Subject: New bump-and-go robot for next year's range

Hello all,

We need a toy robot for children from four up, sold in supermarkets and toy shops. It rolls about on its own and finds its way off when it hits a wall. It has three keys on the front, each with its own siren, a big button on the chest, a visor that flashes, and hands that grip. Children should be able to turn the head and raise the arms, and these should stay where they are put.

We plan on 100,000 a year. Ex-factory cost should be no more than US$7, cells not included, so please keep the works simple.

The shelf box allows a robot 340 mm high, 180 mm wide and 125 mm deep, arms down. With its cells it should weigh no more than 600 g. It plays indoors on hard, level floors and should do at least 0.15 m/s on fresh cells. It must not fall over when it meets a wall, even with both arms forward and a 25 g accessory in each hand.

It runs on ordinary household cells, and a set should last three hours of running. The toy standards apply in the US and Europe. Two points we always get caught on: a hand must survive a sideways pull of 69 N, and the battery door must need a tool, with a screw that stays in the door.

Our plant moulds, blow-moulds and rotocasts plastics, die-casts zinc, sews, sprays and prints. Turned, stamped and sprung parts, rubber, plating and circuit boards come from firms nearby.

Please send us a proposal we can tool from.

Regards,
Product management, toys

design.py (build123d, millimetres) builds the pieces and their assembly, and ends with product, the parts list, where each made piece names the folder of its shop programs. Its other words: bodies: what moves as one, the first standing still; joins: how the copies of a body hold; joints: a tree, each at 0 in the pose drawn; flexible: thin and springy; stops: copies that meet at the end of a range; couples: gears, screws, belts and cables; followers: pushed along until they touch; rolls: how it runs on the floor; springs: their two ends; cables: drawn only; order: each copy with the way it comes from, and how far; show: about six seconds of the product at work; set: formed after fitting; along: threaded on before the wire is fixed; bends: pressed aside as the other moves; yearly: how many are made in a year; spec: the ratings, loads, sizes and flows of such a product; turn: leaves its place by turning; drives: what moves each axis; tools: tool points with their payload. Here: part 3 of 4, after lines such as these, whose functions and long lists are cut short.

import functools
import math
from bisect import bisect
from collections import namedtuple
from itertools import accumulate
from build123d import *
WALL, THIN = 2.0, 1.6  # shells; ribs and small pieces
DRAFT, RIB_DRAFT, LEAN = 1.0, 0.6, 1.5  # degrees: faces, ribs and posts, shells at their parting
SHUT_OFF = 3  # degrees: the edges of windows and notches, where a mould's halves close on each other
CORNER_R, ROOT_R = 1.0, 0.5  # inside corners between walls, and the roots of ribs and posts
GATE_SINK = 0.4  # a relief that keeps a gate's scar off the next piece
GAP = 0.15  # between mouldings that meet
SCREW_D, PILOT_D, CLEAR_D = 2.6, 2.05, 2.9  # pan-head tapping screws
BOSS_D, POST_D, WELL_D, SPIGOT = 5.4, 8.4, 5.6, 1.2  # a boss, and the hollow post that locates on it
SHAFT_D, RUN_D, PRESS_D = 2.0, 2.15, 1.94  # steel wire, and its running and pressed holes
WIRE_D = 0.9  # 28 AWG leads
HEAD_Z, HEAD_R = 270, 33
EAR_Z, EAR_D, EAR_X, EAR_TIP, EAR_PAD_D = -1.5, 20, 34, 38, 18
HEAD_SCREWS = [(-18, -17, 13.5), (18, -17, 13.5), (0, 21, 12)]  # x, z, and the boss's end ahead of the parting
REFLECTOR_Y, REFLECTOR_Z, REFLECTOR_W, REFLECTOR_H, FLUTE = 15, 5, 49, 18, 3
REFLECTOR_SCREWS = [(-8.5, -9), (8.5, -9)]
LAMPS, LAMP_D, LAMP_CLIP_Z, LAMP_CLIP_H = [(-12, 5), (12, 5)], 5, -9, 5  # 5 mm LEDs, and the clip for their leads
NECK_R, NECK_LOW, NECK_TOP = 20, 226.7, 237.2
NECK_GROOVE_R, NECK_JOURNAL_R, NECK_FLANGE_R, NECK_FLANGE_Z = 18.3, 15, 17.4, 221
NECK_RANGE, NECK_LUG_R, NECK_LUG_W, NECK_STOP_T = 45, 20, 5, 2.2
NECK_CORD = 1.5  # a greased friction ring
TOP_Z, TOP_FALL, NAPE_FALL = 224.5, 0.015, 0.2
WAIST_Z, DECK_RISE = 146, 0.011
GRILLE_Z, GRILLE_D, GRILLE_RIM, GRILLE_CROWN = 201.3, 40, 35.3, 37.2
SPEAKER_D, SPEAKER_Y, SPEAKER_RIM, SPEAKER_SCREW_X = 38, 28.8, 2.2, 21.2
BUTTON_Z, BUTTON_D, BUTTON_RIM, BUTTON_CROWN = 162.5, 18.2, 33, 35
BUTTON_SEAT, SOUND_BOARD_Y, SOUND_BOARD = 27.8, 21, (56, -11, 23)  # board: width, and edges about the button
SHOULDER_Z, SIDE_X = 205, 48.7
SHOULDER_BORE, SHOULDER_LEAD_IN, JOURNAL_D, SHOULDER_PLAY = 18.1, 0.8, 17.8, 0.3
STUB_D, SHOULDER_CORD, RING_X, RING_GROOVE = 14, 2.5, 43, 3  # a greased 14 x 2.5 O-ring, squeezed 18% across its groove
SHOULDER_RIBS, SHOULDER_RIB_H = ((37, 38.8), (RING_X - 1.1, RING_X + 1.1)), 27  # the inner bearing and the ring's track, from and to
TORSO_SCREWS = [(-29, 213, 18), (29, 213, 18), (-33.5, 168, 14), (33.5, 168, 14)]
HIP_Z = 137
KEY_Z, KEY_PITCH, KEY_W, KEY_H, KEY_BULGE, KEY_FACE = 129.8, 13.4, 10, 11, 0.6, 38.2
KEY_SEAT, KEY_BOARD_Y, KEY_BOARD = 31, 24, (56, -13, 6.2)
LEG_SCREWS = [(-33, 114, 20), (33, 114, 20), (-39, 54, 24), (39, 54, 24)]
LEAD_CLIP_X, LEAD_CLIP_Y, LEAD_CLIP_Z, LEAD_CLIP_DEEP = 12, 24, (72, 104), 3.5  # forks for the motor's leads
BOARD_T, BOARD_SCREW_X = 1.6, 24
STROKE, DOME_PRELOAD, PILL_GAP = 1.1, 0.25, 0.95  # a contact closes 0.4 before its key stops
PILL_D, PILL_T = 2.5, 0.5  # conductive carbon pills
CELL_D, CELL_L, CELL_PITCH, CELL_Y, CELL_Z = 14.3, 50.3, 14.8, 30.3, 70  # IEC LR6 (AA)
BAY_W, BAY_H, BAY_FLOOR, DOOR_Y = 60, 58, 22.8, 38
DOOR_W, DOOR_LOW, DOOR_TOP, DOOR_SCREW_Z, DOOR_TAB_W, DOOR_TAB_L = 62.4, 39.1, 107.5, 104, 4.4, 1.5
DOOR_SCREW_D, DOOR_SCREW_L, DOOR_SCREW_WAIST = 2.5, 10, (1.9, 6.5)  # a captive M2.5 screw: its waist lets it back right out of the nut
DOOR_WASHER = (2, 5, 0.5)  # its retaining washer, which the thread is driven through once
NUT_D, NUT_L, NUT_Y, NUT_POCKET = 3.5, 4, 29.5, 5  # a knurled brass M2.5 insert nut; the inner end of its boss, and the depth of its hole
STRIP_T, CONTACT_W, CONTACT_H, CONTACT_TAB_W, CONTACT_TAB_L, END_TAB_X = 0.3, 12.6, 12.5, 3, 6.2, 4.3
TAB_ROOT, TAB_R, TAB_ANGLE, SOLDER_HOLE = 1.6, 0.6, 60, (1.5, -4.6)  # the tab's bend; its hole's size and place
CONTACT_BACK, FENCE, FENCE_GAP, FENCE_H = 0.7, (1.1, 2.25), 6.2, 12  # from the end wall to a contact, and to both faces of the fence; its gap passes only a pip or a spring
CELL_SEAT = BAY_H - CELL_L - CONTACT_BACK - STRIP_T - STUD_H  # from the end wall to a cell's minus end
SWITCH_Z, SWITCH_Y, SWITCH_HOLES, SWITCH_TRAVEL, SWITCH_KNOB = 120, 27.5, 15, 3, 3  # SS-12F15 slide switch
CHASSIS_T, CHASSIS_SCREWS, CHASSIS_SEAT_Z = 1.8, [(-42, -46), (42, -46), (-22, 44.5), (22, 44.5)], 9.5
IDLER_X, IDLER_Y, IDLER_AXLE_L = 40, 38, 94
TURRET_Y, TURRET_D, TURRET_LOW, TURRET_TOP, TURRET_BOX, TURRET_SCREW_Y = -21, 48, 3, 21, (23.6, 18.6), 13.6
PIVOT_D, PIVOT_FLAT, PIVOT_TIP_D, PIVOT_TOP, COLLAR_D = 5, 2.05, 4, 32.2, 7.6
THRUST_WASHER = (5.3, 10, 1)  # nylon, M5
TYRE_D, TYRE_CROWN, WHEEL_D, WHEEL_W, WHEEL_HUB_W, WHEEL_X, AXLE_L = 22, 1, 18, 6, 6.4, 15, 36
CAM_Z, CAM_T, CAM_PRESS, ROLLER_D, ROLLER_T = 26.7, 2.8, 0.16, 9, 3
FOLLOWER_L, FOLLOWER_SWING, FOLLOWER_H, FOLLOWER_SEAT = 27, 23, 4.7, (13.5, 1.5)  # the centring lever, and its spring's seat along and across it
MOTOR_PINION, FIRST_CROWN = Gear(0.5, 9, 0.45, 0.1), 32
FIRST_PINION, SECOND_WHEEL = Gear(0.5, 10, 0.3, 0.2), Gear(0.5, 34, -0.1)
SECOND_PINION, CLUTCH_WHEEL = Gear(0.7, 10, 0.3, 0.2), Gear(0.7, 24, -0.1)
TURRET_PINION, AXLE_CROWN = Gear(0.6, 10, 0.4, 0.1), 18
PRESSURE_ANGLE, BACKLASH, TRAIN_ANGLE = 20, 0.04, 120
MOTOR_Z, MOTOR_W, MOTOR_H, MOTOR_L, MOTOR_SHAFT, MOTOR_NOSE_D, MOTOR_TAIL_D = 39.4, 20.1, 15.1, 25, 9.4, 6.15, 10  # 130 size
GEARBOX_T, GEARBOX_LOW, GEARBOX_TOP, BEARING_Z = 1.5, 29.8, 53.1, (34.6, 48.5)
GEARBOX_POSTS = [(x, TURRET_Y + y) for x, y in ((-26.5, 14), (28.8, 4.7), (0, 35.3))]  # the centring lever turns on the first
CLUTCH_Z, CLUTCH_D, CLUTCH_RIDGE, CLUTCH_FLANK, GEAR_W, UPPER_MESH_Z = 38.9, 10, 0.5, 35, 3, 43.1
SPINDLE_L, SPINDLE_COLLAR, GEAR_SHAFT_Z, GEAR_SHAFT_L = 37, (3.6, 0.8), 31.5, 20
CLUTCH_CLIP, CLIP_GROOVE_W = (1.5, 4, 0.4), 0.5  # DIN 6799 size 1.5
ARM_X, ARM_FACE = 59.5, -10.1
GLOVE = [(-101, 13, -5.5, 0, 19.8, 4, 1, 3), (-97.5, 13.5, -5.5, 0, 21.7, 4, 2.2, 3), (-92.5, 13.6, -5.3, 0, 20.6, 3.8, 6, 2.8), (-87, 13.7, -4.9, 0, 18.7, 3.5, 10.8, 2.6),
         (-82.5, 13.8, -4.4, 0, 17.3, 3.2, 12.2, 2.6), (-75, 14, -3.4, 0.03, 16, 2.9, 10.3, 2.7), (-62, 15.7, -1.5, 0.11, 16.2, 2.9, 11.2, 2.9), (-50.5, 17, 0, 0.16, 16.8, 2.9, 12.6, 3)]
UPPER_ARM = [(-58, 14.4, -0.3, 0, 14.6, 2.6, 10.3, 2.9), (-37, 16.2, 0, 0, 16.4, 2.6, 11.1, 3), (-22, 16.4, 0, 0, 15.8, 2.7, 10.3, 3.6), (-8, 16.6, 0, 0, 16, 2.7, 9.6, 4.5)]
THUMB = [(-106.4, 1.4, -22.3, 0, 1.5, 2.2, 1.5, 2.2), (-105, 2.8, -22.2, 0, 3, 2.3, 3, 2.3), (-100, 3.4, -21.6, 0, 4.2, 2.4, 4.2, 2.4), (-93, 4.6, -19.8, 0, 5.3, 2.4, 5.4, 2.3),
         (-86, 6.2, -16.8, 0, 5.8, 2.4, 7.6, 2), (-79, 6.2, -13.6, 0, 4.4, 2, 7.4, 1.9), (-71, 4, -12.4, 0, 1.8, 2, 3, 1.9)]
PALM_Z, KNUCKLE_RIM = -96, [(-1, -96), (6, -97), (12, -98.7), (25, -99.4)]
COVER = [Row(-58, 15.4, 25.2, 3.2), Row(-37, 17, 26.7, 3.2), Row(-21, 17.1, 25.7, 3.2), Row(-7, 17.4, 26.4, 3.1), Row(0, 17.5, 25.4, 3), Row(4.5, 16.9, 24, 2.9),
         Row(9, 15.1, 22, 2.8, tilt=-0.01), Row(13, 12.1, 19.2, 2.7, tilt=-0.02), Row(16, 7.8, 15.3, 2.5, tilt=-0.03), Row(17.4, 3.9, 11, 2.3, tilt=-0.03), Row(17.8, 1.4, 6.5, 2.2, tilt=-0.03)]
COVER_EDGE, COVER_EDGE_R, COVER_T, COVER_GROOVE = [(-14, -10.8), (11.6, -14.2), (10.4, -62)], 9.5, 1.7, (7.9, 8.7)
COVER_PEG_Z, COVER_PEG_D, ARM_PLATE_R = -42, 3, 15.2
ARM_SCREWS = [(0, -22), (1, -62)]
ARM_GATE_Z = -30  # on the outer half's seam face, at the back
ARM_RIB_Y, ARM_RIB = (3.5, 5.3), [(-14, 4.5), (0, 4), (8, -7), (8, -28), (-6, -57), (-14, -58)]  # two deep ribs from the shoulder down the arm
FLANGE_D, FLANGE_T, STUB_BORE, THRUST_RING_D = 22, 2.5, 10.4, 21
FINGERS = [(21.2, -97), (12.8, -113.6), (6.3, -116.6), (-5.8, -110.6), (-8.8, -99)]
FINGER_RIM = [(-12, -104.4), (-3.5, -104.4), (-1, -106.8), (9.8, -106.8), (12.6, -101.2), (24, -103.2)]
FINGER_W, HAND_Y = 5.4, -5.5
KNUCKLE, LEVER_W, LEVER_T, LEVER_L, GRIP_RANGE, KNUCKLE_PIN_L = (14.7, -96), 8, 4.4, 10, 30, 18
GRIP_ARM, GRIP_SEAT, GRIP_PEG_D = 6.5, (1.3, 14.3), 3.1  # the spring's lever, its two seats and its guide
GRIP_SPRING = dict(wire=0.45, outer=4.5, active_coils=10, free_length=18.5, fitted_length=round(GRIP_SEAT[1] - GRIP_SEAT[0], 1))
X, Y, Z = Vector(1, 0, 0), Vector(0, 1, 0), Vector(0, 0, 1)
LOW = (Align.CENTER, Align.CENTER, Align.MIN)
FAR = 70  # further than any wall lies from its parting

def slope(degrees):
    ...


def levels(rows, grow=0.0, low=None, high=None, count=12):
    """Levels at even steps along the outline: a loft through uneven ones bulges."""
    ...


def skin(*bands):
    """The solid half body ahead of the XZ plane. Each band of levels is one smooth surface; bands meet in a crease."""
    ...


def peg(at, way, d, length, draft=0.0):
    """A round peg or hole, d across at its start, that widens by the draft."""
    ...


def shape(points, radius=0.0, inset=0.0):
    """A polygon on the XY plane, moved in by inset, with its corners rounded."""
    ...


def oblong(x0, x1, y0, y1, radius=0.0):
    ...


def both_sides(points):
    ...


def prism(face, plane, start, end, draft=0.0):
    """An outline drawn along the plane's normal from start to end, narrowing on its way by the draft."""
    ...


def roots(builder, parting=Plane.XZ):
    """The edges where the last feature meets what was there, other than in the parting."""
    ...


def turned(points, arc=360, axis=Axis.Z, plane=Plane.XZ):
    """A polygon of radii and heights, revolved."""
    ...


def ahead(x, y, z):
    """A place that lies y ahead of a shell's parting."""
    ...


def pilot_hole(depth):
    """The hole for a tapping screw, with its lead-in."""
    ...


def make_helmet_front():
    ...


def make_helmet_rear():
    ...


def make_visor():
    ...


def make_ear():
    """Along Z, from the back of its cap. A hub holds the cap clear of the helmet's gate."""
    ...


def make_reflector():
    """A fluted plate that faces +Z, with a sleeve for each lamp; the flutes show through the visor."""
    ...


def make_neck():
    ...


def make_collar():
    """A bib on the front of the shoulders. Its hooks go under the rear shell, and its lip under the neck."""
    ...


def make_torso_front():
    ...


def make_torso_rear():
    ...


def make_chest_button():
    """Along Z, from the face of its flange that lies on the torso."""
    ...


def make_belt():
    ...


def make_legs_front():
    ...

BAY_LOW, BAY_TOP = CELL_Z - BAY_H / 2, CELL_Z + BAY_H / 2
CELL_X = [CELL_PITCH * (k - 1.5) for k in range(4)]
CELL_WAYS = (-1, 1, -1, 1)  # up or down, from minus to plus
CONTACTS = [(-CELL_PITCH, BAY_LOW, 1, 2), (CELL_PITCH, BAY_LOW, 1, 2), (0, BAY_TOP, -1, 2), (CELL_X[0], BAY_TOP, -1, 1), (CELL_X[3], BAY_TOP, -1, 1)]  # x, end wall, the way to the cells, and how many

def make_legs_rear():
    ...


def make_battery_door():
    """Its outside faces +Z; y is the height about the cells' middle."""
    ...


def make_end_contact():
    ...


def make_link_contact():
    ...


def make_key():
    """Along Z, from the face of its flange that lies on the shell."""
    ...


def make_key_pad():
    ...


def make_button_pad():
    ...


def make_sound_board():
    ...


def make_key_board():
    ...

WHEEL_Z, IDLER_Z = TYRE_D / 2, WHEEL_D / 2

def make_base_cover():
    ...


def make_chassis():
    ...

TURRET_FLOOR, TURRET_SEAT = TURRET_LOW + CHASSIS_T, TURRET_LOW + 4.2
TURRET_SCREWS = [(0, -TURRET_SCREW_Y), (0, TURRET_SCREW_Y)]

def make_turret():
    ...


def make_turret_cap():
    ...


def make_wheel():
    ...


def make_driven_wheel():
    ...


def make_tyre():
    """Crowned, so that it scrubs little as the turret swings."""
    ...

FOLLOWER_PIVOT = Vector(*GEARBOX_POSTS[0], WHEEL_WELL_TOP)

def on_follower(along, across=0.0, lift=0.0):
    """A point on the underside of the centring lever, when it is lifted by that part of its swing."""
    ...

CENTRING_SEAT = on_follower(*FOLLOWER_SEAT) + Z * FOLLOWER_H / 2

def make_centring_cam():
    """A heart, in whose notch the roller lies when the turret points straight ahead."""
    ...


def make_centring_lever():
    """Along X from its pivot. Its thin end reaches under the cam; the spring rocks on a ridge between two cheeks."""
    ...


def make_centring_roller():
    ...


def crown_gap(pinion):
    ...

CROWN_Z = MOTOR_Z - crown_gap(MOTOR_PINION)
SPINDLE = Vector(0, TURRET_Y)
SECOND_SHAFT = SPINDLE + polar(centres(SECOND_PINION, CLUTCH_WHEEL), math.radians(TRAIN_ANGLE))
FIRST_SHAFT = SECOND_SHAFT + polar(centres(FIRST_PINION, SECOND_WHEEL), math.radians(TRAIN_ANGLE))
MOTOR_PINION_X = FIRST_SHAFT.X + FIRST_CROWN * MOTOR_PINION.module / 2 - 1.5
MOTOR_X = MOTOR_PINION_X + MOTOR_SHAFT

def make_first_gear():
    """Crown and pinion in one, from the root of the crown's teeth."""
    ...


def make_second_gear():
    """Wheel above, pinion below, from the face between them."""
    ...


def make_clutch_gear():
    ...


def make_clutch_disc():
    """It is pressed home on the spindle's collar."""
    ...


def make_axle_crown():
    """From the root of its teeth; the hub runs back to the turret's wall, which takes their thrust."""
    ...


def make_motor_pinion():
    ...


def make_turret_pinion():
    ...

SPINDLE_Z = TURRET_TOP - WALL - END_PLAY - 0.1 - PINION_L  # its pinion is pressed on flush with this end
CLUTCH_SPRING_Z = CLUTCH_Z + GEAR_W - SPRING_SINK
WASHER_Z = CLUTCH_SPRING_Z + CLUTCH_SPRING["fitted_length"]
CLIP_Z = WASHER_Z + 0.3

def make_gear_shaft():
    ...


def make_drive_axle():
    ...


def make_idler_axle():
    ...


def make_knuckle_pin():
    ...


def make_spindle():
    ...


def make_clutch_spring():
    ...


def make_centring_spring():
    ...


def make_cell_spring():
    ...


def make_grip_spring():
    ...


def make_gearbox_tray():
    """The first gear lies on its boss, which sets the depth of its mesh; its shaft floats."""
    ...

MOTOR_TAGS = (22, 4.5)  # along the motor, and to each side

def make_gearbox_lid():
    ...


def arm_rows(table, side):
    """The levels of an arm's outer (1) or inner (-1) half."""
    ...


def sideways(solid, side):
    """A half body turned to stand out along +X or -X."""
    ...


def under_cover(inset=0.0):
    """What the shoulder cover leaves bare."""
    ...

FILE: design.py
def glove_form(side, grow=0.0):
    rows = arm_rows(GLOVE, side)
    low = PALM_Z - grow if side < 0 else rows[0].z - grow / 10
    band = levels(rows, grow, low, rows[-1].z + grow, 16)
    band[0], band[-1] = band[0]._replace(tilt=0.03 * (side < 0)), band[-1]._replace(tilt=-0.02)
    return sideways(skin(band), side)


def upper_arm_form(side, grow=0.0):
    rows = arm_rows(UPPER_ARM, side)
    return sideways(skin(levels(rows, grow, count=7)), side)


def thumb(side):
    """Half of the thumb, and the slot that cores it out."""
    # The arm's seam runs straight through the thumb, not round it
    slot = shape([(-22.8, -101.5), (-20.8, -101.5), (-18.6, -91), (-14, -91), (-14, -84), (-20.6, -84)], 0.8)
    band = levels(arm_rows(THUMB, side), count=14)
    band[0] = band[0]._replace(tilt=0.05)
    return sideways(skin(band), side), prism(slot, Plane.YZ, -side, side * 2.2, DRAFT)


def knuckle_hole():
    return peg((KNUCKLE[0], HAND_Y - LEVER_W / 2 - 2.7, KNUCKLE[1]), Y, PRESS_D, 30)


def knuckle_rim():
    return prism(shape([*KNUCKLE_RIM, (KNUCKLE_RIM[-1][0], -120), (KNUCKLE_RIM[0][0], -120)]), Plane.XZ, -FAR / 2, FAR / 2)


def arm_ribs():
    """They carry a sideways pull on the hand up to the shoulder's stub, and reach across the seam into the outer half."""
    blade = prism(oblong(*ARM_RIB_Y, -FAR, FAR), Plane.YZ, ARM_FACE + WALL, FAR / 2, RIB_DRAFT).fuse(prism(oblong(*ARM_RIB_Y, -FAR, FAR), Plane.YZ, ARM_FACE + WALL, -FAR / 2, -RIB_DRAFT))
    rib = blade & prism(shape(ARM_RIB), Plane.XZ, -FAR, FAR)
    return [rib, rib.mirror(Plane.XZ)]


def rib_notch():
    """Where those ribs pass through the top of the outer half."""
    return prism(oblong(0.05 - ARM_RIB_Y[1], ARM_RIB_Y[1] - 0.05, ARM_SCREWS[0][1] + BOSS_D / 2 + 1, 0), Plane.YZ, ARM_RIB[2][0] + 0.3, -1, -SHUT_OFF)


LEVER_BACK = KNUCKLE[0] + 0.8


def make_left_arm_outer():
    x, z = KNUCKLE
    half_thumb, slot = thumb(1)
    with BuildPart() as room:
        add(upper_arm_form(1, -WALL))
        add(under_cover(THIN), mode=Mode.INTERSECT)
        fillet([edge for edge in roots(room, Plane.YZ) if edge.center().Z > UPPER_ARM[0][0] + 1], CORNER_R)
        add(glove_form(1, -WALL))
        add([peg((0, y, z), X, BOSS_D, 30, RIB_DRAFT) for y, z in ARM_SCREWS], mode=Mode.SUBTRACT)
        add([prism(oblong(y - 1.1, y + 1.1, z - 5, z + 2.9), Plane.YZ, 24, x - 2.8, RIB_DRAFT) for y in (HAND_Y - LEVER_W / 2 - 1.2, HAND_Y + LEVER_W / 2 + 1.2)], mode=Mode.SUBTRACT)
        add(prism(oblong(HAND_Y - 2, HAND_Y + 2, z + LEVER_L - 2, z + LEVER_L + 2), Plane.YZ, 22, LEVER_BACK, DRAFT), mode=Mode.SUBTRACT)  # the stop of the shut fingers
    with BuildPart() as arm:
        add([glove_form(1), upper_arm_form(1) & under_cover()])
        add([room.part, knuckle_rim()], mode=Mode.SUBTRACT)
        add(half_thumb - room.part)
        add([slot, rib_notch(), knuckle_hole(), peg((8, 0, COVER_PEG_Z), X, COVER_PEG_D + 0.1, 5)], mode=Mode.SUBTRACT)
        add([Plane((0, y, z), z_dir=X) * pilot_hole(depth) for (y, z), depth in zip(ARM_SCREWS, (8, 13))], mode=Mode.SUBTRACT)
    return arm.part


STUB_END = SHOULDER_RIBS[0][0] - SHOULDER_PLAY - ARM_X
GROOVE = (RING_X - RING_GROOVE / 2 - ARM_X, RING_X + RING_GROOVE / 2 - ARM_X)  # for the ring: from the flange's sleeve to the stub's step


def stub_bore(grow=0.0):
    """The hollow of the shoulder's stub, with the flat that keys the flange."""
    with BuildSketch() as section:
        Circle(STUB_BORE / 2 + grow)
        with Locations((0, STUB_BORE - 0.7 + grow)):
            Rectangle(STUB_BORE, STUB_BORE, mode=Mode.SUBTRACT)
    return prism(section.face(), Plane.YZ, STUB_END, -THIN, RIB_DRAFT)


def arm_wells():
    way = turned([(0, -0.1), (CLEAR_D / 2, -0.1), (CLEAR_D / 2, THIN), (WELL_D / 2, THIN), (WELL_D / 2 + 0.2, 18), (0, 18)])
    return [Plane((0, y, z), z_dir=-X) * way for y, z in ARM_SCREWS]


def gate_relief():
    """In the inner half's seam face, clear of the outer half's gate."""
    back = UPPER_ARM[2][1]
    return prism(oblong(back - 2 * WALL, back + 1, ARM_GATE_Z - 2, ARM_GATE_Z + 2), Plane.YZ, 0, -GATE_SINK, SHUT_OFF)


def grip_stop_x():
    """Where the tip of the spring's guide meets the lever of the open fingers."""
    angle = math.radians(GRIP_RANGE)
    return KNUCKLE[0] - (KNUCKLE[0] - GRIP_SEAT[1]) / math.cos(angle) - (GRIP_ARM + GRIP_PEG_D / 2) * math.tan(angle)


def make_left_arm_inner():
    half_thumb, slot = thumb(-1)
    spring = Vector(0, HAND_Y, KNUCKLE[1] + GRIP_ARM)
    with BuildPart() as room:
        add(upper_arm_form(-1, -WALL))
        add(arm_ribs(), mode=Mode.SUBTRACT)
        fillet([edge for edge in roots(room, Plane.YZ) if UPPER_ARM[0][0] + 3 < edge.center().Z < UPPER_ARM[-1][0] - 1], ROOT_R)
        add(glove_form(-1, -WALL) - arm_ribs())
        add([peg(spring, -X, GRIP_SPRING["outer"], 20, DRAFT), *(peg((0, y, z), -X, POST_D, 20, RIB_DRAFT) for y, z in ARM_SCREWS)], mode=Mode.SUBTRACT)
    with BuildPart() as arm:
        add([glove_form(-1), upper_arm_form(-1) & under_cover(), half_thumb])
        with BuildSketch(Plane.YZ.offset(ARM_FACE)):  # the plate that closes the shoulder cover
            Circle(ARM_PLATE_R)
            with Locations((0, -5.4)):
                RectangleRounded(2 * ARM_PLATE_R - 0.4, 11.4, 1)
        plate = extrude(amount=WALL, mode=Mode.PRIVATE)
        add([room.part, slot, gate_relief()], mode=Mode.SUBTRACT)
        add(plate)
        # stub, thrust ring and the tube that carries the cover's boss
        r, side, ring = STUB_D / 2, SIDE_X - ARM_X, THRUST_RING_D / 2
        stub = [(0, STUB_END + 0.1), (r - 0.5, STUB_END + 0.1), (r - 0.07, STUB_END + 0.6), (r + 0.01, GROOVE[1]), (JOURNAL_D / 2, GROOVE[1]), (JOURNAL_D / 2 + 0.05, side),
                (ring - 0.4, side), (ring, side + 0.4), (ring, ARM_FACE + 1), (r, ARM_FACE + 1), (r - 0.15, 0), (0, 0)]
        add(Plane.YZ * turned(stub))
        add([rib.split(Plane.YZ.offset(ARM_FACE + 1)) for rib in arm_ribs()])
        # seat and guide of the grip spring
        guide = [(0, 0), (GRIP_SPRING["outer"] / 2, 0), (GRIP_SPRING["outer"] / 2 - 0.05, GRIP_SEAT[0]), (GRIP_PEG_D / 2 + 0.1, GRIP_SEAT[0]), (GRIP_PEG_D / 2, grip_stop_x()), (0, grip_stop_x())]
        add(Plane(spring, z_dir=X) * turned(guide))
        add([stub_bore(), peg((1, 0, 0), -X, CLEAR_D, 4), *arm_wells()], mode=Mode.SUBTRACT)
    return arm.part


def cover_form(inset=0.0):
    top = COVER[-1].z
    rows = [row._replace(z=row.z * (1 - inset / top) if row.z > 0 else row.z, w=row.w * (1 - inset / 17.2), d=row.d * (1 - inset / 26)) for row in COVER]
    return sideways(skin(levels(rows, count=34)), 1).translate((ARM_FACE, 0, 0))


def cuff_plane(fall=0.02):
    """Through the outer edge of the cuff, falling outward."""
    z, _, _, skew, x, *_ = GLOVE[-1]
    return Plane((x, 0, z + 0.05 - 0.02 * x), x_dir=(1, 0, -fall), z_dir=(fall, -skew, 1))


def cover_cut():
    """The bare upper arm and the cuff."""
    return [under_cover(-GAP), prism(oblong(-FAR, FAR, -FAR, FAR), cuff_plane(slope(SHUT_OFF)), 0, -20)]


def make_left_shoulder_cover():
    with BuildPart() as room:
        add(cover_form(COVER_T))
        add(peg((0, 0, 0), X, BOSS_D, 20, RIB_DRAFT), mode=Mode.SUBTRACT)
    with BuildPart() as cover:
        add(cover_form())
        add(prism(oblong(-9, 3, -20, 20), cuff_plane(), *COVER_GROOVE) - cover_form(0.4), mode=Mode.SUBTRACT)
        add([room.part, *cover_cut()], mode=Mode.SUBTRACT)
        pin = [(0, 8.6), (COVER_PEG_D / 2 - 0.3, 8.6), (COVER_PEG_D / 2, 8.9), (COVER_PEG_D / 2, 11.4), (COVER_PEG_D / 2 + 0.1, 15.4), (0, 15.4)]
        add(Plane((0, 0, COVER_PEG_Z), z_dir=X) * turned(pin))
        add(Plane.YZ * pilot_hole(12.5), mode=Mode.SUBTRACT)
    return cover.part


def make_shoulder_flange():
    with BuildPart() as flange:
        back, r, sleeve = STUB_END - FLANGE_T, FLANGE_D / 2, STUB_D / 2 + 0.05
        add(Plane.YZ * turned([(0, back), (r, back), (r, STUB_END - 0.5), (r - 0.5, STUB_END), (JOURNAL_D / 2 + 0.05, STUB_END), (JOURNAL_D / 2, GROOVE[0]), (sleeve + 0.05, GROOVE[0]),
                               (sleeve, STUB_END), (0, STUB_END)]))
        add(stub_bore(-0.1))
        add([peg((-2 * THIN, 0, 0), -X, WELL_D + 0.6, 25, RIB_DRAFT), peg((0, 0, 0), -X, CLEAR_D, 5)], mode=Mode.SUBTRACT)
    return flange.part


def finger_form(inset, y0, y1):
    return prism(shape(FINGERS, 3 - inset, inset), Plane.XZ, -y0, -y1)

def finger_rim():
    return prism(shape([*FINGER_RIM, (FINGER_RIM[-1][0], -60), (FINGER_RIM[0][0], -60)]), Plane.XZ, -FAR / 2, FAR / 2)


def finger_hollow():
    half = 2 * FINGER_W - THIN
    return finger_form(1.9, -half - 1, half + 1) & prism(shape(both_sides([(half, -97), (half - 0.5, -120)])), Plane.YZ, -FAR, FAR)


def lever_hole():
    return peg((KNUCKLE[0], -LEVER_W / 2 - 0.5, KNUCKLE[1]), Y, RUN_D, 30)


def make_fingers():
    """Four fingers in one scoop, with the lever that reaches up into the hand; alike for both hands."""
    x, z = KNUCKLE
    with BuildPart() as fingers:
        for k in range(4):
            short = 0.7 * (k in (0, 3))
            start, end = (k - 2) * FINGER_W, (k - 1) * FINGER_W
            insets = ((start, 0.8 + short), (start + 0.9, short), (end - 0.9, short), (end, 0.8 + short))
            add(Solid.make_loft([Plane.XZ.offset(y) * shape(FINGERS, 3 - inset, inset - 0.7).outer_wire() for y, inset in insets], ruled=True))
        add(prism(shape(both_sides([(2 * FINGER_W - 0.05, -97), (2 * FINGER_W - 0.55, -120)])), Plane.YZ, -FAR, FAR), mode=Mode.INTERSECT)
        add([finger_hollow(), finger_rim()], mode=Mode.SUBTRACT)
        # lever, with the pocket for the spring
        front, back = x - LEVER_T / 2, x + LEVER_T / 2
        side = shape([(front - 0.15, -112), (front + 0.6, -111.5), (back + 0.05, -103.2), (back, z + 2), (LEVER_BACK, z + LEVER_L - 2), (LEVER_BACK - 0.03, z + LEVER_L), (front + 0.15, z + LEVER_L)])
        add(prism(side, Plane.XZ, -LEVER_W, LEVER_W) & prism(shape(both_sides([(LEVER_W / 2 + 0.1, -113), (LEVER_W / 2 - 0.2, z + LEVER_L)])), Plane.YZ, 0, FAR))
        seat = GRIP_SPRING["outer"] / 2 + 0.2
        add(prism(shape(both_sides([(seat, z + GRIP_ARM - seat - 0.3), (seat + 0.1, z + LEVER_L + 1)])), Plane.YZ, front - 1, GRIP_SEAT[1]), mode=Mode.SUBTRACT)
        add(lever_hole(), mode=Mode.SUBTRACT)
    return fingers.part


def other_hand(piece):
    with BuildPart() as part:
        add(piece)
        mirror(about=Plane.YZ, mode=Mode.REPLACE)
    return part.part


def make_right_arm_outer():
    return other_hand(make_left_arm_outer())


def make_right_arm_inner():
    return other_hand(make_left_arm_inner())


def make_right_shoulder_cover():
    return other_hand(make_left_shoulder_cover())


# ---------------------------------------------------------------- bought parts
def tapping_screw(d, length):
    head, tip = 1.9 * d, 0.8 * d
    with BuildPart() as screw:
        add(turned([(0, -length), (0.1 * d, -length), (d / 2, tip - length), (d / 2, 0), (head / 2, 0), (head / 2, 0.48 * d), (0.63 * d, 0.83 * d), (0, 0.83 * d)]))
        with BuildSketch(Plane.XY.offset(0.83 * d)):
            Rectangle(d, 0.22 * d)
            Rectangle(0.22 * d, d)
        extrude(amount=-0.45 * d, mode=Mode.SUBTRACT)
    return screw.part


def washer(hole, outside, thick):
    with BuildPart() as disc:
        Cylinder(outside / 2, thick, align=LOW)
        Hole(hole / 2)
    return disc.part


def e_clip(groove, outside, thick):
    with BuildPart() as clip:
        with BuildSketch():
            Circle(outside / 2)
            Circle(groove / 2, mode=Mode.SUBTRACT)
            Polygon((0, -0.4 * groove), (outside, -0.5 * groove), (outside, 0.5 * groove), (0, 0.4 * groove), align=None, mode=Mode.SUBTRACT)
        extrude(amount=thick)
    return clip.part


def o_ring(hole, cord):
    with BuildPart() as ring:
        Torus((hole + cord) / 2, cord / 2)
    return ring.part


def make_door_screw():
    """A pan head on a waisted shank. The hole of the washer on the waist is narrower than the thread, so the screw stays in the door."""
    r, waist, end = DOOR_SCREW_D / 2, DOOR_SCREW_WAIST[0] / 2, -DOOR_SCREW_WAIST[1]
    with BuildPart() as screw:
        add(turned([(0, -DOOR_SCREW_L), (r - 0.3, -DOOR_SCREW_L), (r, 0.3 - DOOR_SCREW_L), (r, end), (waist, end), (waist, 0), (2.5, 0), (2.5, 0.9), (1.45, 2.1), (0, 2.1)]))
        with BuildSketch(Plane.XY.offset(2.1)):
            Rectangle(DOOR_SCREW_D, 0.55)
            Rectangle(0.55, DOOR_SCREW_D)
        extrude(amount=-1.2, mode=Mode.SUBTRACT)
    return screw.part


def make_door_nut():
    with BuildPart() as nut:
        with BuildSketch():
            Circle(NUT_D / 2)
            Circle(DOOR_SCREW_D / 2, mode=Mode.SUBTRACT)
        extrude(amount=-NUT_L)
    return nut.part


def make_pill():
    with BuildPart() as pill:
        Cylinder(PILL_D / 2, PILL_T, align=LOW)
    return pill.part


def make_motor():
    """130 size: the shaft points to +Z from the front face, and the tags stand out along +Y."""
    with BuildPart() as motor:
        with BuildSketch():
            Circle(MOTOR_W / 2)
            Rectangle(MOTOR_W, MOTOR_H, mode=Mode.INTERSECT)
        extrude(amount=-MOTOR_L)
        add([peg((0, 0, 0), Z, MOTOR_NOSE_D, 1.7), peg((0, 0, -MOTOR_L), -Z, MOTOR_TAIL_D, 2.3)])
        with Locations(*((side * MOTOR_TAGS[1], MOTOR_H / 2 + 1, -MOTOR_TAGS[0]) for side in (-1, 1))):
            Box(1.6, 3, 0.4)
        add([peg((0, 0, 2), -Z, SHAFT_D + 0.06, MOTOR_L + 3), peg((0, 0, -4), -Z, 13.4, 14)], mode=Mode.SUBTRACT)
    return motor.part


def make_motor_rotor():
    with BuildPart() as rotor:
        add([peg((0, 0, MOTOR_SHAFT), -Z, SHAFT_D, MOTOR_SHAFT + MOTOR_L + 0.9), peg((0, 0, -4.1), -Z, 12.6, 13.8)])
    return rotor.part


def make_cell():
    with BuildPart() as cell:
        add(turned([(0, 0), (6.75, 0), (CELL_D / 2, 0.5), (CELL_D / 2, CELL_L - 1.7), (6.75, CELL_L - 1.2), (2.55, CELL_L - 1.2), (2.55, CELL_L), (0, CELL_L)]))
    return cell.part


def make_lamp():
    with BuildPart() as lamp:
        Cylinder(LAMP_D / 2, 8.6, align=LOW)
        fillet(lamp.edges().sort_by(Axis.Z)[-1], LAMP_D / 2 - 0.15)
        Cylinder(2.9, 1, align=LOW)
        with Locations((-1.27, 0, -2), (1.27, 0, -2)):
            Box(0.5, 0.5, 4)
    return lamp.part


SPEAKER_TAGS, SPEAKER_BACK = (3, 12), 3.6


def make_speaker():
    """Its rim lies on z = 0, and its magnet points to +Z."""
    r = SPEAKER_D / 2
    with BuildPart() as speaker:
        add(turned([(0, 1.2), (6, 2), (r - 2, 0.6), (r - 2, 0), (r, 0), (r, SPEAKER_RIM), (r - 3, SPEAKER_RIM), (9, SPEAKER_BACK), (8, SPEAKER_BACK), (8, 6), (0, 6)]))
        with Locations(*((side * SPEAKER_TAGS[0], SPEAKER_TAGS[1], SPEAKER_RIM) for side in (-1, 1))):
            Box(3, 3, SPEAKER_BACK - SPEAKER_RIM, align=LOW)
    return speaker.part


SWITCH_PINS, SWITCH_BODY = 3, 5.5


def make_switch():
    """Its flange lies on z = 0, with the body behind it."""
    with BuildPart() as switch:
        with BuildSketch():
            RectangleRounded(19.5, 5.7, 1)
            with Locations((-SWITCH_HOLES / 2, 0), (SWITCH_HOLES / 2, 0)):
                Circle(1.1, mode=Mode.SUBTRACT)
        extrude(amount=-0.5)
        Box(10.6, 5.7, SWITCH_BODY, align=(Align.CENTER, Align.CENTER, Align.MAX))
        with Locations(*((k * SWITCH_PINS, 0, -SWITCH_BODY - 1.2) for k in (-1, 0, 1))):
            Box(0.5, 1.6, 2.6)
        with Locations((0, 0, -2)):
            Box(5 + SWITCH_TRAVEL, 4.1, 2.1, mode=Mode.SUBTRACT)
        Box(SWITCH_KNOB + SWITCH_TRAVEL + 0.1, SWITCH_KNOB + 0.1, 2, mode=Mode.SUBTRACT)
    return switch.part


def make_switch_slider():
    with BuildPart() as slider:
        with Locations((0, 0, -2)):
            Box(5, 4, 2)
            Box(SWITCH_KNOB, SWITCH_KNOB, 11, align=LOW)
    return slider.part


# ---------------------------------------------------------------- places in the robot
def facing(at, way, across=None):
    return Plane(at, x_dir=across or (Y if abs(Vector(way).X) > 0.5 else X), z_dir=way).location


def meshed(turn, driver, driven, toward):
    """The turn of a gear that meshes with another, which is turned so and sees it in the direction toward."""
    return toward + 180 + 180 / driven.teeth - (turn - toward) * driver.teeth / driven.teeth


BEHIND, HEAD, TURRET = Rot(0, 0, 180), Pos(0, 0, HEAD_Z), Pos(0, TURRET_Y, 0)
SIDES = (1, -1)  # the robot's left and right
SECOND_TURN = meshed(0, CLUTCH_WHEEL, SECOND_PINION, TRAIN_ANGLE)
FIRST_TURN = meshed(SECOND_TURN, SECOND_WHEEL, FIRST_PINION, TRAIN_ANGLE)
MOTOR_TURN = -90 + FIRST_TURN * FIRST_CROWN / MOTOR_PINION.teeth
MOTOR_PLACE = facing((MOTOR_X, FIRST_SHAFT.Y, MOTOR_Z), -X, -Y)
RATIOS = (AXLE_CROWN / TURRET_PINION.teeth, CLUTCH_WHEEL.teeth / SECOND_PINION.teeth, SECOND_WHEEL.teeth / FIRST_PINION.teeth, FIRST_CROWN / MOTOR_PINION.teeth)
MOTOR_RPM, MOTOR_TORQUE, EFFICIENCY, CLUTCH_SLIP = 8000, 0.0008, 0.7, 0.022  # at 6 V; N m at the motor, and at the spindle


def on_arm(side, x, y, z):
    return Vector(side * (ARM_X + x), y, SHOULDER_Z + z)


def in_cell_bay(x, z, way, cells):
    """A contact on its pads, with its tab toward the floor of the bay."""
    return facing((x, BAY_FLOOR, z + way * CONTACT_BACK), Z * way, X * way)


def on_cell_axis(x, way, out):
    """That far from the end wall at a cell's minus end."""
    return facing((x, CELL_Y, CELL_Z - way * (BAY_H / 2 - out)), Z * way)


if __name__ == "__main__":
    short, medium, long, small = tapping_screw(SCREW_D, 6), tapping_screw(SCREW_D, 8), tapping_screw(SCREW_D, 10), tapping_screw(2, 5)
    ear, lamp, key, cell, link, end = make_ear(), make_lamp(), make_key(), make_cell(), make_link_contact(), make_end_contact()
    free_wheel, tyre, gear_shaft, rim_washer = make_wheel(), make_tyre(), make_gear_shaft(), washer(3.2, 7, 0.5)
    flange, ring, fingers, pin, grip_spring = make_shoulder_flange(), o_ring(STUB_D, SHOULDER_CORD), make_fingers(), make_knuckle_pin(), make_grip_spring()
    pill, cell_spring = make_pill(), make_cell_spring()
    shoulders = [Pos(on_arm(side, 0, 0, 0)) for side in SIDES]
    hands = [Pos(on_arm(side, 0, HAND_Y, 0)) * Rot(0, 0, 90 - 90 * side) for side in SIDES]
    assembly = Compound(children=[
        Pos() * make_legs_front(),  # Legs front-1
        BEHIND * make_legs_rear(),  # Legs rear-1
        *[facing((x, THIN - y, z), Y) * medium for x, z, y in LEG_SCREWS],  # Leg screw
        Pos() * make_belt(),  # Belt-1
        *[facing(ahead(k * KEY_PITCH, KEY_SEAT, KEY_Z), -Y) * key for k in (-1, 0, 1)],  # Key
        facing(ahead(0, KEY_BOARD_Y, KEY_Z), -Y) * make_key_pad(),  # Key pad-1
        *[facing(ahead(k * KEY_PITCH, KEY_BOARD_Y + PILL_GAP, KEY_Z), -Y) * pill for k in (-1, 0, 1)],  # Contact pill
        facing(ahead(0, KEY_BOARD_Y, KEY_Z), Y, -X) * make_key_board(),  # Key board-1
        *[facing(ahead(x, KEY_BOARD_Y - BOARD_T, KEY_Z), Y) * medium for x in (-BOARD_SCREW_X, BOARD_SCREW_X)],  # Key board screw
        *[in_cell_bay(*place) * link for place in CONTACTS[:3]],  # Link contact
        *[in_cell_bay(*place) * end for place in CONTACTS[3:]],  # End contact
        *[on_cell_axis(x, way, CONTACT_BACK + STRIP_T) * cell_spring for x, way in zip(CELL_X, CELL_WAYS)],  # Cell spring
        *[on_cell_axis(x, way, CELL_SEAT) * cell for x, way in zip(CELL_X, CELL_WAYS)],  # Cell
        facing((0, DOOR_Y, CELL_Z), Y, -X) * make_battery_door(),  # Battery door-1
        facing((0, DOOR_Y + WALL, DOOR_SCREW_Z), Y) * make_door_screw(),  # Door screw-1
        facing((0, DOOR_Y, DOOR_SCREW_Z), -Y) * washer(*DOOR_WASHER),  # Door washer-1
        facing((0, NUT_Y, DOOR_SCREW_Z), -Y) * make_door_nut(),  # Door nut-1
        facing((0, SWITCH_Y, SWITCH_Z), Y) * make_switch(),  # Switch-1
        facing((-SWITCH_TRAVEL / 2, SWITCH_Y, SWITCH_Z), Y) * make_switch_slider(),  # Switch slider-1
        *[facing((side * SWITCH_HOLES / 2, SWITCH_Y - 0.5, SWITCH_Z), -Y) * small for side in SIDES],  # Switch screw
        Pos() * make_base_cover(),  # Base cover-1
        Pos() * make_chassis(),  # Chassis-1
        *[facing((x, y, CHASSIS_SEAT_Z - THIN), -Z) * medium for x, y in CHASSIS_SCREWS],  # Chassis screw
        facing((-IDLER_AXLE_L / 2, IDLER_Y, IDLER_Z), X) * make_idler_axle(),  # Idler axle-1
        *[facing((side * IDLER_X, IDLER_Y, IDLER_Z), X) * free_wheel for side in SIDES],  # Wheel
        facing((WHEEL_X, TURRET_Y, WHEEL_Z), X) * free_wheel,  # Wheel-3
        facing((-WHEEL_X, TURRET_Y, WHEEL_Z), X) * make_driven_wheel(),  # Driven wheel-1
        *[facing((-side * WHEEL_X, TURRET_Y, WHEEL_Z), X) * tyre for side in SIDES],  # Tyre
        facing((-AXLE_L / 2, TURRET_Y, WHEEL_Z), X) * make_drive_axle(),  # Drive axle-1
        facing((-crown_gap(TURRET_PINION), TURRET_Y, WHEEL_Z), X, Z) * make_axle_crown(),  # Axle crown-1
        TURRET * make_turret(),  # Turret-1
        TURRET * make_turret_cap(),  # Turret cap-1
        *[facing((x, TURRET_Y + y, TURRET_SEAT - THIN), -Z) * medium for x, y in TURRET_SCREWS],  # Turret screw
        Pos(0, TURRET_Y, TURRET_TOP) * washer(*THRUST_WASHER),  # Thrust washer-1
        Pos(0, TURRET_Y, CAM_Z) * make_centring_cam(),  # Centring cam-1
        Pos(FOLLOWER_PIVOT) * Rot(0, 0, -FOLLOWER_SWING / 2) * make_centring_lever(),  # Centring lever-1
        Pos(on_follower(FOLLOWER_L) + Z * THIN) * make_centring_roller(),  # Centring roller-1
        facing(CENTRING_SEAT, Y) * make_centring_spring(),  # Centring spring-1
        Pos(0, TURRET_Y, SPINDLE_Z) * make_spindle(),  # Spindle-1
        Pos(0, TURRET_Y, SPINDLE_Z) * Rot(0, 0, 180) * make_turret_pinion(),  # Turret pinion-1
        Pos(0, TURRET_Y, CLUTCH_Z) * make_clutch_disc(),  # Clutch disc-1
        Pos(0, TURRET_Y, CLUTCH_Z) * make_clutch_gear(),  # Clutch gear-1
        Pos(0, TURRET_Y, CLUTCH_SPRING_Z) * make_clutch_spring(),  # Clutch spring-1
        Pos(0, TURRET_Y, WASHER_Z) * washer(2.2, 5, 0.3),  # Clutch washer-1
        Pos(0, TURRET_Y, CLIP_Z) * e_clip(*CLUTCH_CLIP),  # Clutch clip-1
        Pos(SECOND_SHAFT + Z * UPPER_MESH_Z) * Rot(0, 0, SECOND_TURN) * make_second_gear(),  # Second gear-1
        Pos(FIRST_SHAFT + Z * CROWN_Z) * Rot(0, 0, FIRST_TURN) * make_first_gear(),  # First gear-1
        *[Pos(at + Z * GEAR_SHAFT_Z) * gear_shaft for at in (FIRST_SHAFT, SECOND_SHAFT)],  # Gear shaft
        facing((MOTOR_PINION_X, FIRST_SHAFT.Y, MOTOR_Z), X) * Rot(0, 0, MOTOR_TURN) * make_motor_pinion(),  # Motor pinion-1
        MOTOR_PLACE * make_motor(),  # Motor-1
        MOTOR_PLACE * make_motor_rotor(),  # Motor rotor-1
        Pos() * make_gearbox_tray(),  # Gearbox tray-1
        Pos() * make_gearbox_lid(),  # Gearbox lid-1
        *[Pos(x, y, MOTOR_Z + GEARBOX_T) * long for x, y in GEARBOX_POSTS],  # Gearbox screw
        Pos() * make_torso_front(),  # Torso front-1
        BEHIND * make_torso_rear(),  # Torso rear-1
        *[facing((x, THIN - y, z), Y) * medium for x, z, y in TORSO_SCREWS],  # Torso screw
        Pos() * make_collar(),  # Collar-1
        facing(ahead(0, SPEAKER_Y, GRILLE_Z), Y) * make_speaker(),  # Speaker-1
        *[facing(ahead(side * SPEAKER_SCREW_X, SPEAKER_Y - SPEAKER_RIM, GRILLE_Z), Y) * rim_washer for side in SIDES],  # Speaker washer
        *[facing(ahead(side * SPEAKER_SCREW_X, SPEAKER_Y - SPEAKER_RIM - 0.5, GRILLE_Z), Y) * short for side in SIDES],  # Speaker screw
        facing(ahead(0, BUTTON_SEAT, BUTTON_Z), -Y) * make_chest_button(),  # Chest button-1
        facing(ahead(0, SOUND_BOARD_Y, BUTTON_Z), -Y) * make_button_pad(),  # Button pad-1
        facing(ahead(0, SOUND_BOARD_Y + PILL_GAP, BUTTON_Z), -Y) * pill,  # Contact pill-4
        facing(ahead(0, SOUND_BOARD_Y, BUTTON_Z), Y, -X) * make_sound_board(),  # Sound board-1
        *[facing(ahead(x, SOUND_BOARD_Y - BOARD_T, BUTTON_Z), Y) * medium for x in (-BOARD_SCREW_X, BOARD_SCREW_X)],  # Sound board screw
        Pos() * make_neck(),  # Neck-1
        Pos(0, 0, NECK_FLANGE_Z + NECK_CORD / 2) * o_ring(2 * NECK_JOURNAL_R, NECK_CORD),  # Neck ring-1
        HEAD * make_helmet_front(),  # Helmet front-1
        HEAD * BEHIND * make_helmet_rear(),  # Helmet rear-1
        *[HEAD * facing((x, THIN - y, z), Y) * medium for x, z, y in HEAD_SCREWS],  # Helmet screw
        HEAD * make_visor(),  # Visor-1
        *[HEAD * facing((side * EAR_X, 0, EAR_Z), X * side) * ear for side in SIDES],  # Ear
        HEAD * facing(ahead(0, REFLECTOR_Y, 0), -Y) * make_reflector(),  # Reflector-1
        *[HEAD * facing(ahead(x, REFLECTOR_Y - THIN, z), Y) * medium for x, z in REFLECTOR_SCREWS],  # Reflector screw
        *[HEAD * facing(ahead(x, REFLECTOR_Y - THIN - 1, z), -Y) * lamp for x, z in LAMPS],  # Lamp
        shoulders[0] * make_left_arm_outer(),  # Left arm outer-1
        shoulders[0] * make_left_arm_inner(),  # Left arm inner-1
        shoulders[0] * make_left_shoulder_cover(),  # Left shoulder cover-1
        shoulders[1] * make_right_arm_outer(),  # Right arm outer-1
        shoulders[1] * make_right_arm_inner(),  # Right arm inner-1
        shoulders[1] * make_right_shoulder_cover(),  # Right shoulder cover-1
        *[facing(on_arm(side, -THIN, y, z), -X * side) * medium for side in SIDES for y, z in ARM_SCREWS],  # Arm screw
        *[place * Rot(0, 0, 90 - 90 * side) * flange for side, place in zip(SIDES, shoulders)],  # Shoulder flange
        *[facing((side * RING_X, 0, SHOULDER_Z), X) * ring for side in SIDES],  # Shoulder ring
        *[facing(on_arm(side, -2 * THIN, 0, 0), -X * side) * long for side in SIDES],  # Shoulder screw
        *[hand * fingers for hand in hands],  # Fingers
        *[facing(on_arm(side, KNUCKLE[0], HAND_Y - LEVER_W / 2 - 2.6, KNUCKLE[1]), Y) * pin for side in SIDES],  # Knuckle pin
        *[facing(on_arm(side, GRIP_SEAT[0], HAND_Y, KNUCKLE[1] + GRIP_ARM), X * side) * grip_spring for side in SIDES],  # Grip spring
    ])


# ---------------------------------------------------------------- wiring
PLUG_PITCH, PLUG_Y, KEY_PLUG_Y = {"XH": 2.5, "PH": 2, "ZH": 1.5}, 18.5, -8.5  # JST sockets
# x of pin 1 on the sound board, series and pins. No two are alike, so each lead fits only its own; the lamps' middle way is empty.
SOCKETS = {"cells": (-21, "XH", 2), "motor": (-12, "PH", 2), "keys": (-4, "PH", 4), "speaker": (8, "ZH", 2), "lamps": (16, "ZH", 3)}


def socket_pin(name, k):
    x, series, pins = SOCKETS[name]
    return Vector(-x - k * PLUG_PITCH[series], BOARD_T - SOUND_BOARD_Y, BUTTON_Z + PLUG_Y)


def wire(colour, *points):
    return {"d": WIRE_D, "finish": f"{colour} plastic", "through": [[body, list(at), list(way)] for body, at, way in points]}


def through_waist(name, k):
    """Up through the waist, and from behind into a socket of the sound board."""
    pin = socket_pin(name, k)
    x = pin.X * 0.8
    return [("frame", (x, 0, HIP_Z), Z), ("frame", (x, 0, WAIST_Z + 10), Z), ("frame", pin + Y * 9, -Y), ("frame", pin, -Y)]


def up_the_legs(side):
    """A loop of spare lead, which lets the chassis be lowered out of the base, and then up through the clips of the front shell."""
    x, y = LEAD_CLIP_X - side * WIRE_D / 2, WIRE_D - LEAD_CLIP_Y - LEAD_CLIP_DEEP
    loop = [((14, -4 + side, 66), -X), ((-14 - side, -14, 62), -Y), ((0, -26 - side, 60), X)]
    return [("frame", at, way) for at, way in (*loop, *(((x, y, z), Z) for z in LEAD_CLIP_Z), ((x, -10, 120 - side), Y + Z))]


def cell_tab(x):
    """The tip of an end contact's bent tab."""
    angle = math.radians(TAB_ANGLE)
    way = Vector(0, -math.cos(angle), -math.sin(angle))
    return "frame", Vector(x - END_TAB_X, BAY_FLOOR - TAB_ROOT - 0.6, BAY_TOP - FENCE[0] - 0.1) + way * (CONTACT_TAB_L - TAB_ROOT - 0.9), way


def from_cells(x):
    return [cell_tab(x), ("frame", (x - END_TAB_X, 10, BAY_TOP - 3), Z)]


def switch_pin(k, way):
    return "frame", (k * SWITCH_PINS, SWITCH_Y - SWITCH_BODY - 2.5, SWITCH_Z), Y * way


def lamp_lead(lamp, side, way):
    return "head", ahead(LAMPS[lamp][0] + side * 1.27, REFLECTOR_Y - THIN - 5, HEAD_Z + LAMPS[lamp][1]), Y * way


def through_neck(side, k):
    """Down through the reflector's clip, which takes the pull of a turning head off the lamps, and on through the neck."""
    pin, clip = socket_pin("lamps", k), ahead(side * WIRE_D / 2, REFLECTOR_Y - THIN - LAMP_CLIP_H + LEAD_CLIP_DEEP - WIRE_D, HEAD_Z + LAMP_CLIP_Z)
    return [("head", (side * 8, -2, HEAD_Z), -X * side - Z), ("head", clip, -Z), ("head", (side * 2.5, 0, NECK_TOP - 5), -Z), ("frame", (side * 2.5 - 2, 4, SHOULDER_Z), -Z),
            ("frame", pin + Y * 10, -Y), ("frame", pin, -Y)]


# ---------------------------------------------------------------- product
def copies(name, *numbers):
    return [f"{name}-{k}" for k in numbers or (1,)]


def put(what, way=None, travel=30):
    step = {"put": [what] if isinstance(what, str) else what}
    return step if way is None else {**step, "from": list(way), "travel": travel}


def group(name, *steps):
    return {"group": name, "steps": list(steps)}


def hinge(name, on, at, axis, **more):
    return {"name": name, "type": "hinge", "on": on, "moves": name, "at": list(at), "axis": list(axis), **more}


def slide(name, at, axis, travel):
    return {"name": name, "type": "slide", "on": "frame", "moves": name, "at": list(at), "axis": list(axis), "range": [0, travel]}


def arm_steps(name, k, side):
    out = X * side
    return group(f"{name.lower()} arm", put(f"{name} arm outer-1"), put(f"Fingers-{k}", -out), put(f"Knuckle pin-{k}", Y, 25), put(f"Grip spring-{k}", -out, 20),
                 put(f"{name} arm inner-1", -out), put(copies("Arm screw", 2 * k - 1, 2 * k), -out, 25), put(f"{name} shoulder cover-1", out),
                 put(f"Shoulder ring-{k}", -out, 12), put(f"Shoulder flange-{k}", -out, 25), put(f"Shoulder screw-{k}", -out, 35))


BLACK, MATT, CREAM, NATURAL = "#141416 plastic", "#262628 plastic", "#efe6ae plastic", "#f0eee4 plastic"
MADE = {
    ("ABS", BLACK): ["Legs front", "Legs rear", "Torso front", "Torso rear", "Helmet front", "Helmet rear", "Ear", "Neck", "Battery door", "Shoulder flange"],
    ("ABS", MATT): ["Base cover", "Chassis", "Turret cap", "Chest button", "Left arm outer", "Left arm inner", "Right arm outer", "Right arm inner", "Fingers"],
    ("ABS", CREAM): ["Belt", "Collar", "Key", "Left shoulder cover", "Right shoulder cover"],
    ("ABS", "chrome"): ["Reflector"],
    ("PC", "#f01030 clear plastic"): ["Visor"],
    ("PP", MATT): ["Wheel", "Driven wheel"],
    ("rubber NR", "black rubber"): ["Tyre"],
    ("silicone", "grey rubber"): ["Key pad", "Button pad"],
    ("acetal (POM)", NATURAL): ["First gear", "Clutch gear", "Axle crown", "Gearbox tray", "Gearbox lid", "Turret", "Centring cam", "Centring roller"],
    ("PA6", NATURAL): ["Motor pinion", "Second gear", "Clutch disc", "Centring lever"],
    ("brass C360", "brass"): ["Turret pinion"],
    ("cold-heading steel C10C", "nickel"): ["Spindle", "Gear shaft", "Drive axle", "Idler axle", "Knuckle pin"],
    ("spring steel", "steel"): ["Clutch spring", "Centring spring", "Grip spring"],
    ("spring steel", "nickel"): ["Cell spring"],
    ("steel DC01", "nickel"): ["Link contact", "End contact"],
    ("FR4", "green"): ["Sound board", "Key board"],
}
SCREWS = {"TAPPING 2x5": ["Switch"], "TAPPING 2.6x6": ["Speaker"], "TAPPING 2.6x10": ["Gearbox", "Shoulder"],
          "TAPPING 2.6x8": ["Leg", "Key board", "Chassis", "Turret", "Torso", "Sound board", "Helmet", "Reflector", "Arm"]}
MOTOR, SWITCH = "brushed DC motor 130 size, 6 V 1.5 W, knurled 2 mm shaft", "slide switch SS-12F15, 9 mm knob, 30 V 1 A"
ARMS = [("Left", 1, 1), ("Right", 2, -1)]
KEYS = [(f"key {k}", f"Key-{k}", (k - 2) * KEY_PITCH) for k in (1, 2, 3)]
SPRUNG = ["End contact-1", "Link contact-1", "Link contact-3", "Link contact-2"]  # the contact at each cell's minus end
RATIO = math.prod(RATIOS[1:])  # 29 to the spindle, 52.2 to the wheels: 0.18 m/s on the floor

product = {
    "name": "Bump-and-go toy robot",
    "yearly": 100000,
    "pieces": {
        **{name: {"folder": name.lower().replace(" ", "_"), "material": material, "finish": finish, **({"set": True} if name.endswith("contact") else {})}
           for (material, finish), names in MADE.items() for name in names},
        **{f"{name} screw": {"bought": size} for size, names in SCREWS.items() for name in names},
        "Cell": {"bought": "CELL AA"},
        "Lamp": {"bought": "LED 5", "finish": "red clear plastic"},
        "Contact pill": {"bought": "conductive carbon pill 2.5 x 0.5, under 100 ohm", "material": "silicone", "finish": "black rubber", "grams": 0.003},
        "Door screw": {"bought": "captive pan-head screw M2.5 x 10, shank waisted to 1.9", "material": "steel", "finish": "nickel", "grams": 0.5,
                       "threads": [{"male": True, "d": DOOR_SCREW_D, "pitch": 0.45, "from": [0, 0, -DOOR_SCREW_WAIST[1]], "to": [0, 0, -DOOR_SCREW_L]}]},
        "Door washer": {"bought": "nylon retaining washer for a captive M2.5 screw, 2 x 5 x 0.5", "material": "PA6", "finish": NATURAL, "grams": 0.01, "flexible": True},
        "Door nut": {"bought": "INSERT M2.5x4"},
        "Thrust washer": {"bought": "NYLON M5"},
        "Clutch washer": {"bought": "ISO7089 M2"},
        "Speaker washer": {"bought": "ISO7089 M3"},
        "Clutch clip": {"bought": "DIN6799 1.5"},
        "Neck ring": {"bought": "ORING 30x1.5"},
        "Shoulder ring": {"bought": "ORING 14x2.5"},
        "Motor": {"bought": MOTOR, "material": "steel", "finish": "zinc steel", "grams": 11},
        "Motor rotor": {"bought": MOTOR, "material": "steel", "finish": "steel", "grams": 6},
        "Switch": {"bought": SWITCH, "material": "steel", "finish": "nickel", "grams": 1},
        "Switch slider": {"bought": SWITCH, "material": "PA6", "finish": "black plastic", "grams": 0.2},
        "Speaker": {"bought": "speaker 38 mm, 8 ohm 0.5 W", "material": "steel", "finish": "blackened steel", "grams": 11},
    },
    "bodies": {
        "frame": ["Legs front-1"],
        "turret": ["Turret-1", "Turret cap-1", *copies("Turret screw", 1, 2), "Thrust washer-1", "Centring cam-1"],
        "centring lever": ["Centring lever-1"],
        "centring roller": ["Centring roller-1"],
        "drive axle": ["Drive axle-1", "Axle crown-1", "Driven wheel-1", "Tyre-1"],
        "free wheel": ["Wheel-3", "Tyre-2"],
        "left idler": ["Wheel-1"],
        "right idler": ["Wheel-2"],
        "spindle": ["Spindle-1", "Turret pinion-1", "Clutch disc-1", "Clutch gear-1", "Clutch spring-1", "Clutch washer-1", "Clutch clip-1"],
        "second gear": ["Second gear-1", "Gear shaft-2"],
        "first gear": ["First gear-1", "Gear shaft-1"],
        "rotor": ["Motor rotor-1", "Motor pinion-1"],
        "head": ["Neck-1", "Neck ring-1", "Helmet front-1", "Helmet rear-1", *copies("Helmet screw", 1, 2, 3), "Visor-1", *copies("Ear", 1, 2), "Reflector-1",
                 *copies("Reflector screw", 1, 2), *copies("Lamp", 1, 2)],
        **{f"{name.lower()} shoulder": [f"{name} arm outer-1", f"{name} arm inner-1", f"{name} shoulder cover-1", *copies("Arm screw", 2 * k - 1, 2 * k),
                                        *(f"{piece}-{k}" for piece in ("Shoulder flange", "Shoulder ring", "Shoulder screw", "Knuckle pin", "Grip spring"))] for name, k, side in ARMS},
        **{f"{name.lower()} grip": [f"Fingers-{k}"] for name, k, side in ARMS},
        **{name: [copy] for name, copy, x in KEYS},
        "chest button": ["Chest button-1"],
        "switch": ["Switch slider-1"],
    },
    # Steel shafts are knurled under what is pressed on them. The tyres are stretched over their wheels, not pressed
    "joins": [
        ["Axle crown-1", "Drive axle-1", "press"], ["Driven wheel-1", "Drive axle-1", "press"], ["Tyre-1", "Driven wheel-1", "press"], ["Tyre-2", "Wheel-3", "press"],
        ["Turret pinion-1", "Spindle-1", "press"], ["Clutch disc-1", "Spindle-1", "press"], ["First gear-1", "Gear shaft-1", "press"], ["Second gear-1", "Gear shaft-2", "press"],
        ["Motor pinion-1", "Motor rotor-1", "press"], ["Visor-1", "Helmet front-1", "glue"], *([lamp, "Reflector-1", "glue"] for lamp in copies("Lamp", 1, 2)),
        *([f"Knuckle pin-{k}", f"{name} arm outer-1", "press"] for name, k, side in ARMS), ["Centring cam-1", "Turret-1", "press"], ["Door nut-1", "Legs rear-1", "press"],
        *([f"Cell spring-{k}", contact, "solder"] for k, contact in enumerate(SPRUNG, 1)),
        *([pad, f"Contact pill-{k}", "overmould"] for k, pad in enumerate(["Key pad-1"] * 3 + ["Button pad-1"], 1)),
    ],
    "joints": [
        # The turret turns in the chassis, about the spindle. The centring cam holds it straight while the robot rolls. When the robot is blocked,
        # the driven wheel walks it round against the cam; once the robot is free, the cam turns it straight again.
        hinge("spindle", "frame", SPINDLE + Z * CLUTCH_Z, Z),
        hinge("turret", "spindle", SPINDLE + Z * (TURRET_TOP + PIVOT_TOP) / 2, Z),
        hinge("centring lever", "frame", FOLLOWER_PIVOT + Z * FOLLOWER_H / 2, Z, range=[0, FOLLOWER_SWING]),
        hinge("centring roller", "centring lever", on_follower(FOLLOWER_L) + Z * (THIN + ROLLER_T / 2), Z),
        hinge("drive axle", "turret", (0, TURRET_Y, WHEEL_Z), X),
        hinge("free wheel", "turret", (WHEEL_X, TURRET_Y, WHEEL_Z), X),
        *(hinge(f"{name.lower()} idler", "frame", (side * IDLER_X, IDLER_Y, IDLER_Z), X) for name, k, side in ARMS),
        hinge("second gear", "frame", SECOND_SHAFT + Z * UPPER_MESH_Z, Z),
        hinge("first gear", "frame", FIRST_SHAFT + Z * UPPER_MESH_Z, Z),
        hinge("rotor", "frame", (MOTOR_X, FIRST_SHAFT.Y, MOTOR_Z), X),
        hinge("head", "frame", (0, 0, TOP_Z), Z, range=[-NECK_RANGE, NECK_RANGE], holds_by=["Neck ring-1", "Torso front-1"]),
        *(hinge(f"{name.lower()} shoulder", "frame", (side * SIDE_X, 0, SHOULDER_Z), -X, holds_by=[f"Shoulder ring-{k}", "Torso front-1"]) for name, k, side in ARMS),
        *(hinge(f"{name.lower()} grip", f"{name.lower()} shoulder", on_arm(side, KNUCKLE[0], HAND_Y, KNUCKLE[1]), -Y * side, range=[0, GRIP_RANGE]) for name, k, side in ARMS),
        *(slide(name, ahead(x, KEY_SEAT, KEY_Z), Y, STROKE) for name, copy, x in KEYS),
        slide("chest button", ahead(0, BUTTON_SEAT, BUTTON_Z), Y, STROKE),
        slide("switch", (-SWITCH_TRAVEL / 2, SWITCH_Y, SWITCH_Z), X, SWITCH_TRAVEL),
    ],

    "stops": [
        *({"joint": "head", "at": at, "between": ["Neck-1", "Torso front-1"]} for at in (-NECK_RANGE, NECK_RANGE)),
        *({"joint": f"{name.lower()} grip", "at": at, "between": [f"Fingers-{k}", f"{name} arm {half}-1"]} for name, k, side in ARMS for at, half in ((0, "outer"), (GRIP_RANGE, "inner"))),
        *({"joint": name, "at": at, "between": [copy, other]} for name, copy, x in KEYS for at, other in ((0, "Legs front-1"), (STROKE, "Key board-1"))),
        *({"joint": "chest button", "at": at, "between": ["Chest button-1", other]} for at, other in ((0, "Torso front-1"), (STROKE, "Sound board-1"))),
        *({"joint": "switch", "at": at, "between": ["Switch slider-1", "Switch-1"]} for at in (0, SWITCH_TRAVEL)),
    ],
    "couples": [
        {"follows": "drive axle", "drive": "turret", "ratio": -1 / RATIOS[0], "between": ["Axle crown-1", "Turret pinion-1"]},
        {"follows": "second gear", "drive": "spindle", "ratio": -RATIOS[1], "between": ["Second gear-1", "Clutch gear-1"]},
        {"follows": "first gear", "drive": "second gear", "ratio": -RATIOS[2], "between": ["First gear-1", "Second gear-1"]},
        {"follows": "rotor", "drive": "first gear", "ratio": RATIOS[3], "between": ["Motor pinion-1", "First gear-1"]},
    ],
    "followers": [{"joint": "centring lever", "between": ["Centring roller-1", "Centring cam-1"], "toward": -1}],
    "drives": [{"joint": "spindle", "by": ["Motor-1", "Motor rotor-1"], "rated": round(MOTOR_TORQUE * RATIO * EFFICIENCY, 3), "peak": CLUTCH_SLIP, "speed": round(6 * MOTOR_RPM / RATIO)}],
    "rolls": {"along": [0, -1, 0], "wheels": [["drive axle", "Tyre-1"], ["free wheel", "Tyre-2"], ["left idler", "Wheel-1"], ["right idler", "Wheel-2"]], "driven_by": "drive axle"},
    "tools": [{"on": f"Fingers-{k}", "at": list(on_arm(side, 3, HAND_Y, -104)), "payload_kg": 0.025} for name, k, side in ARMS],
    "bends": [*(["Key pad-1", copy] for name, copy, x in KEYS), ["Button pad-1", "Chest button-1"]],
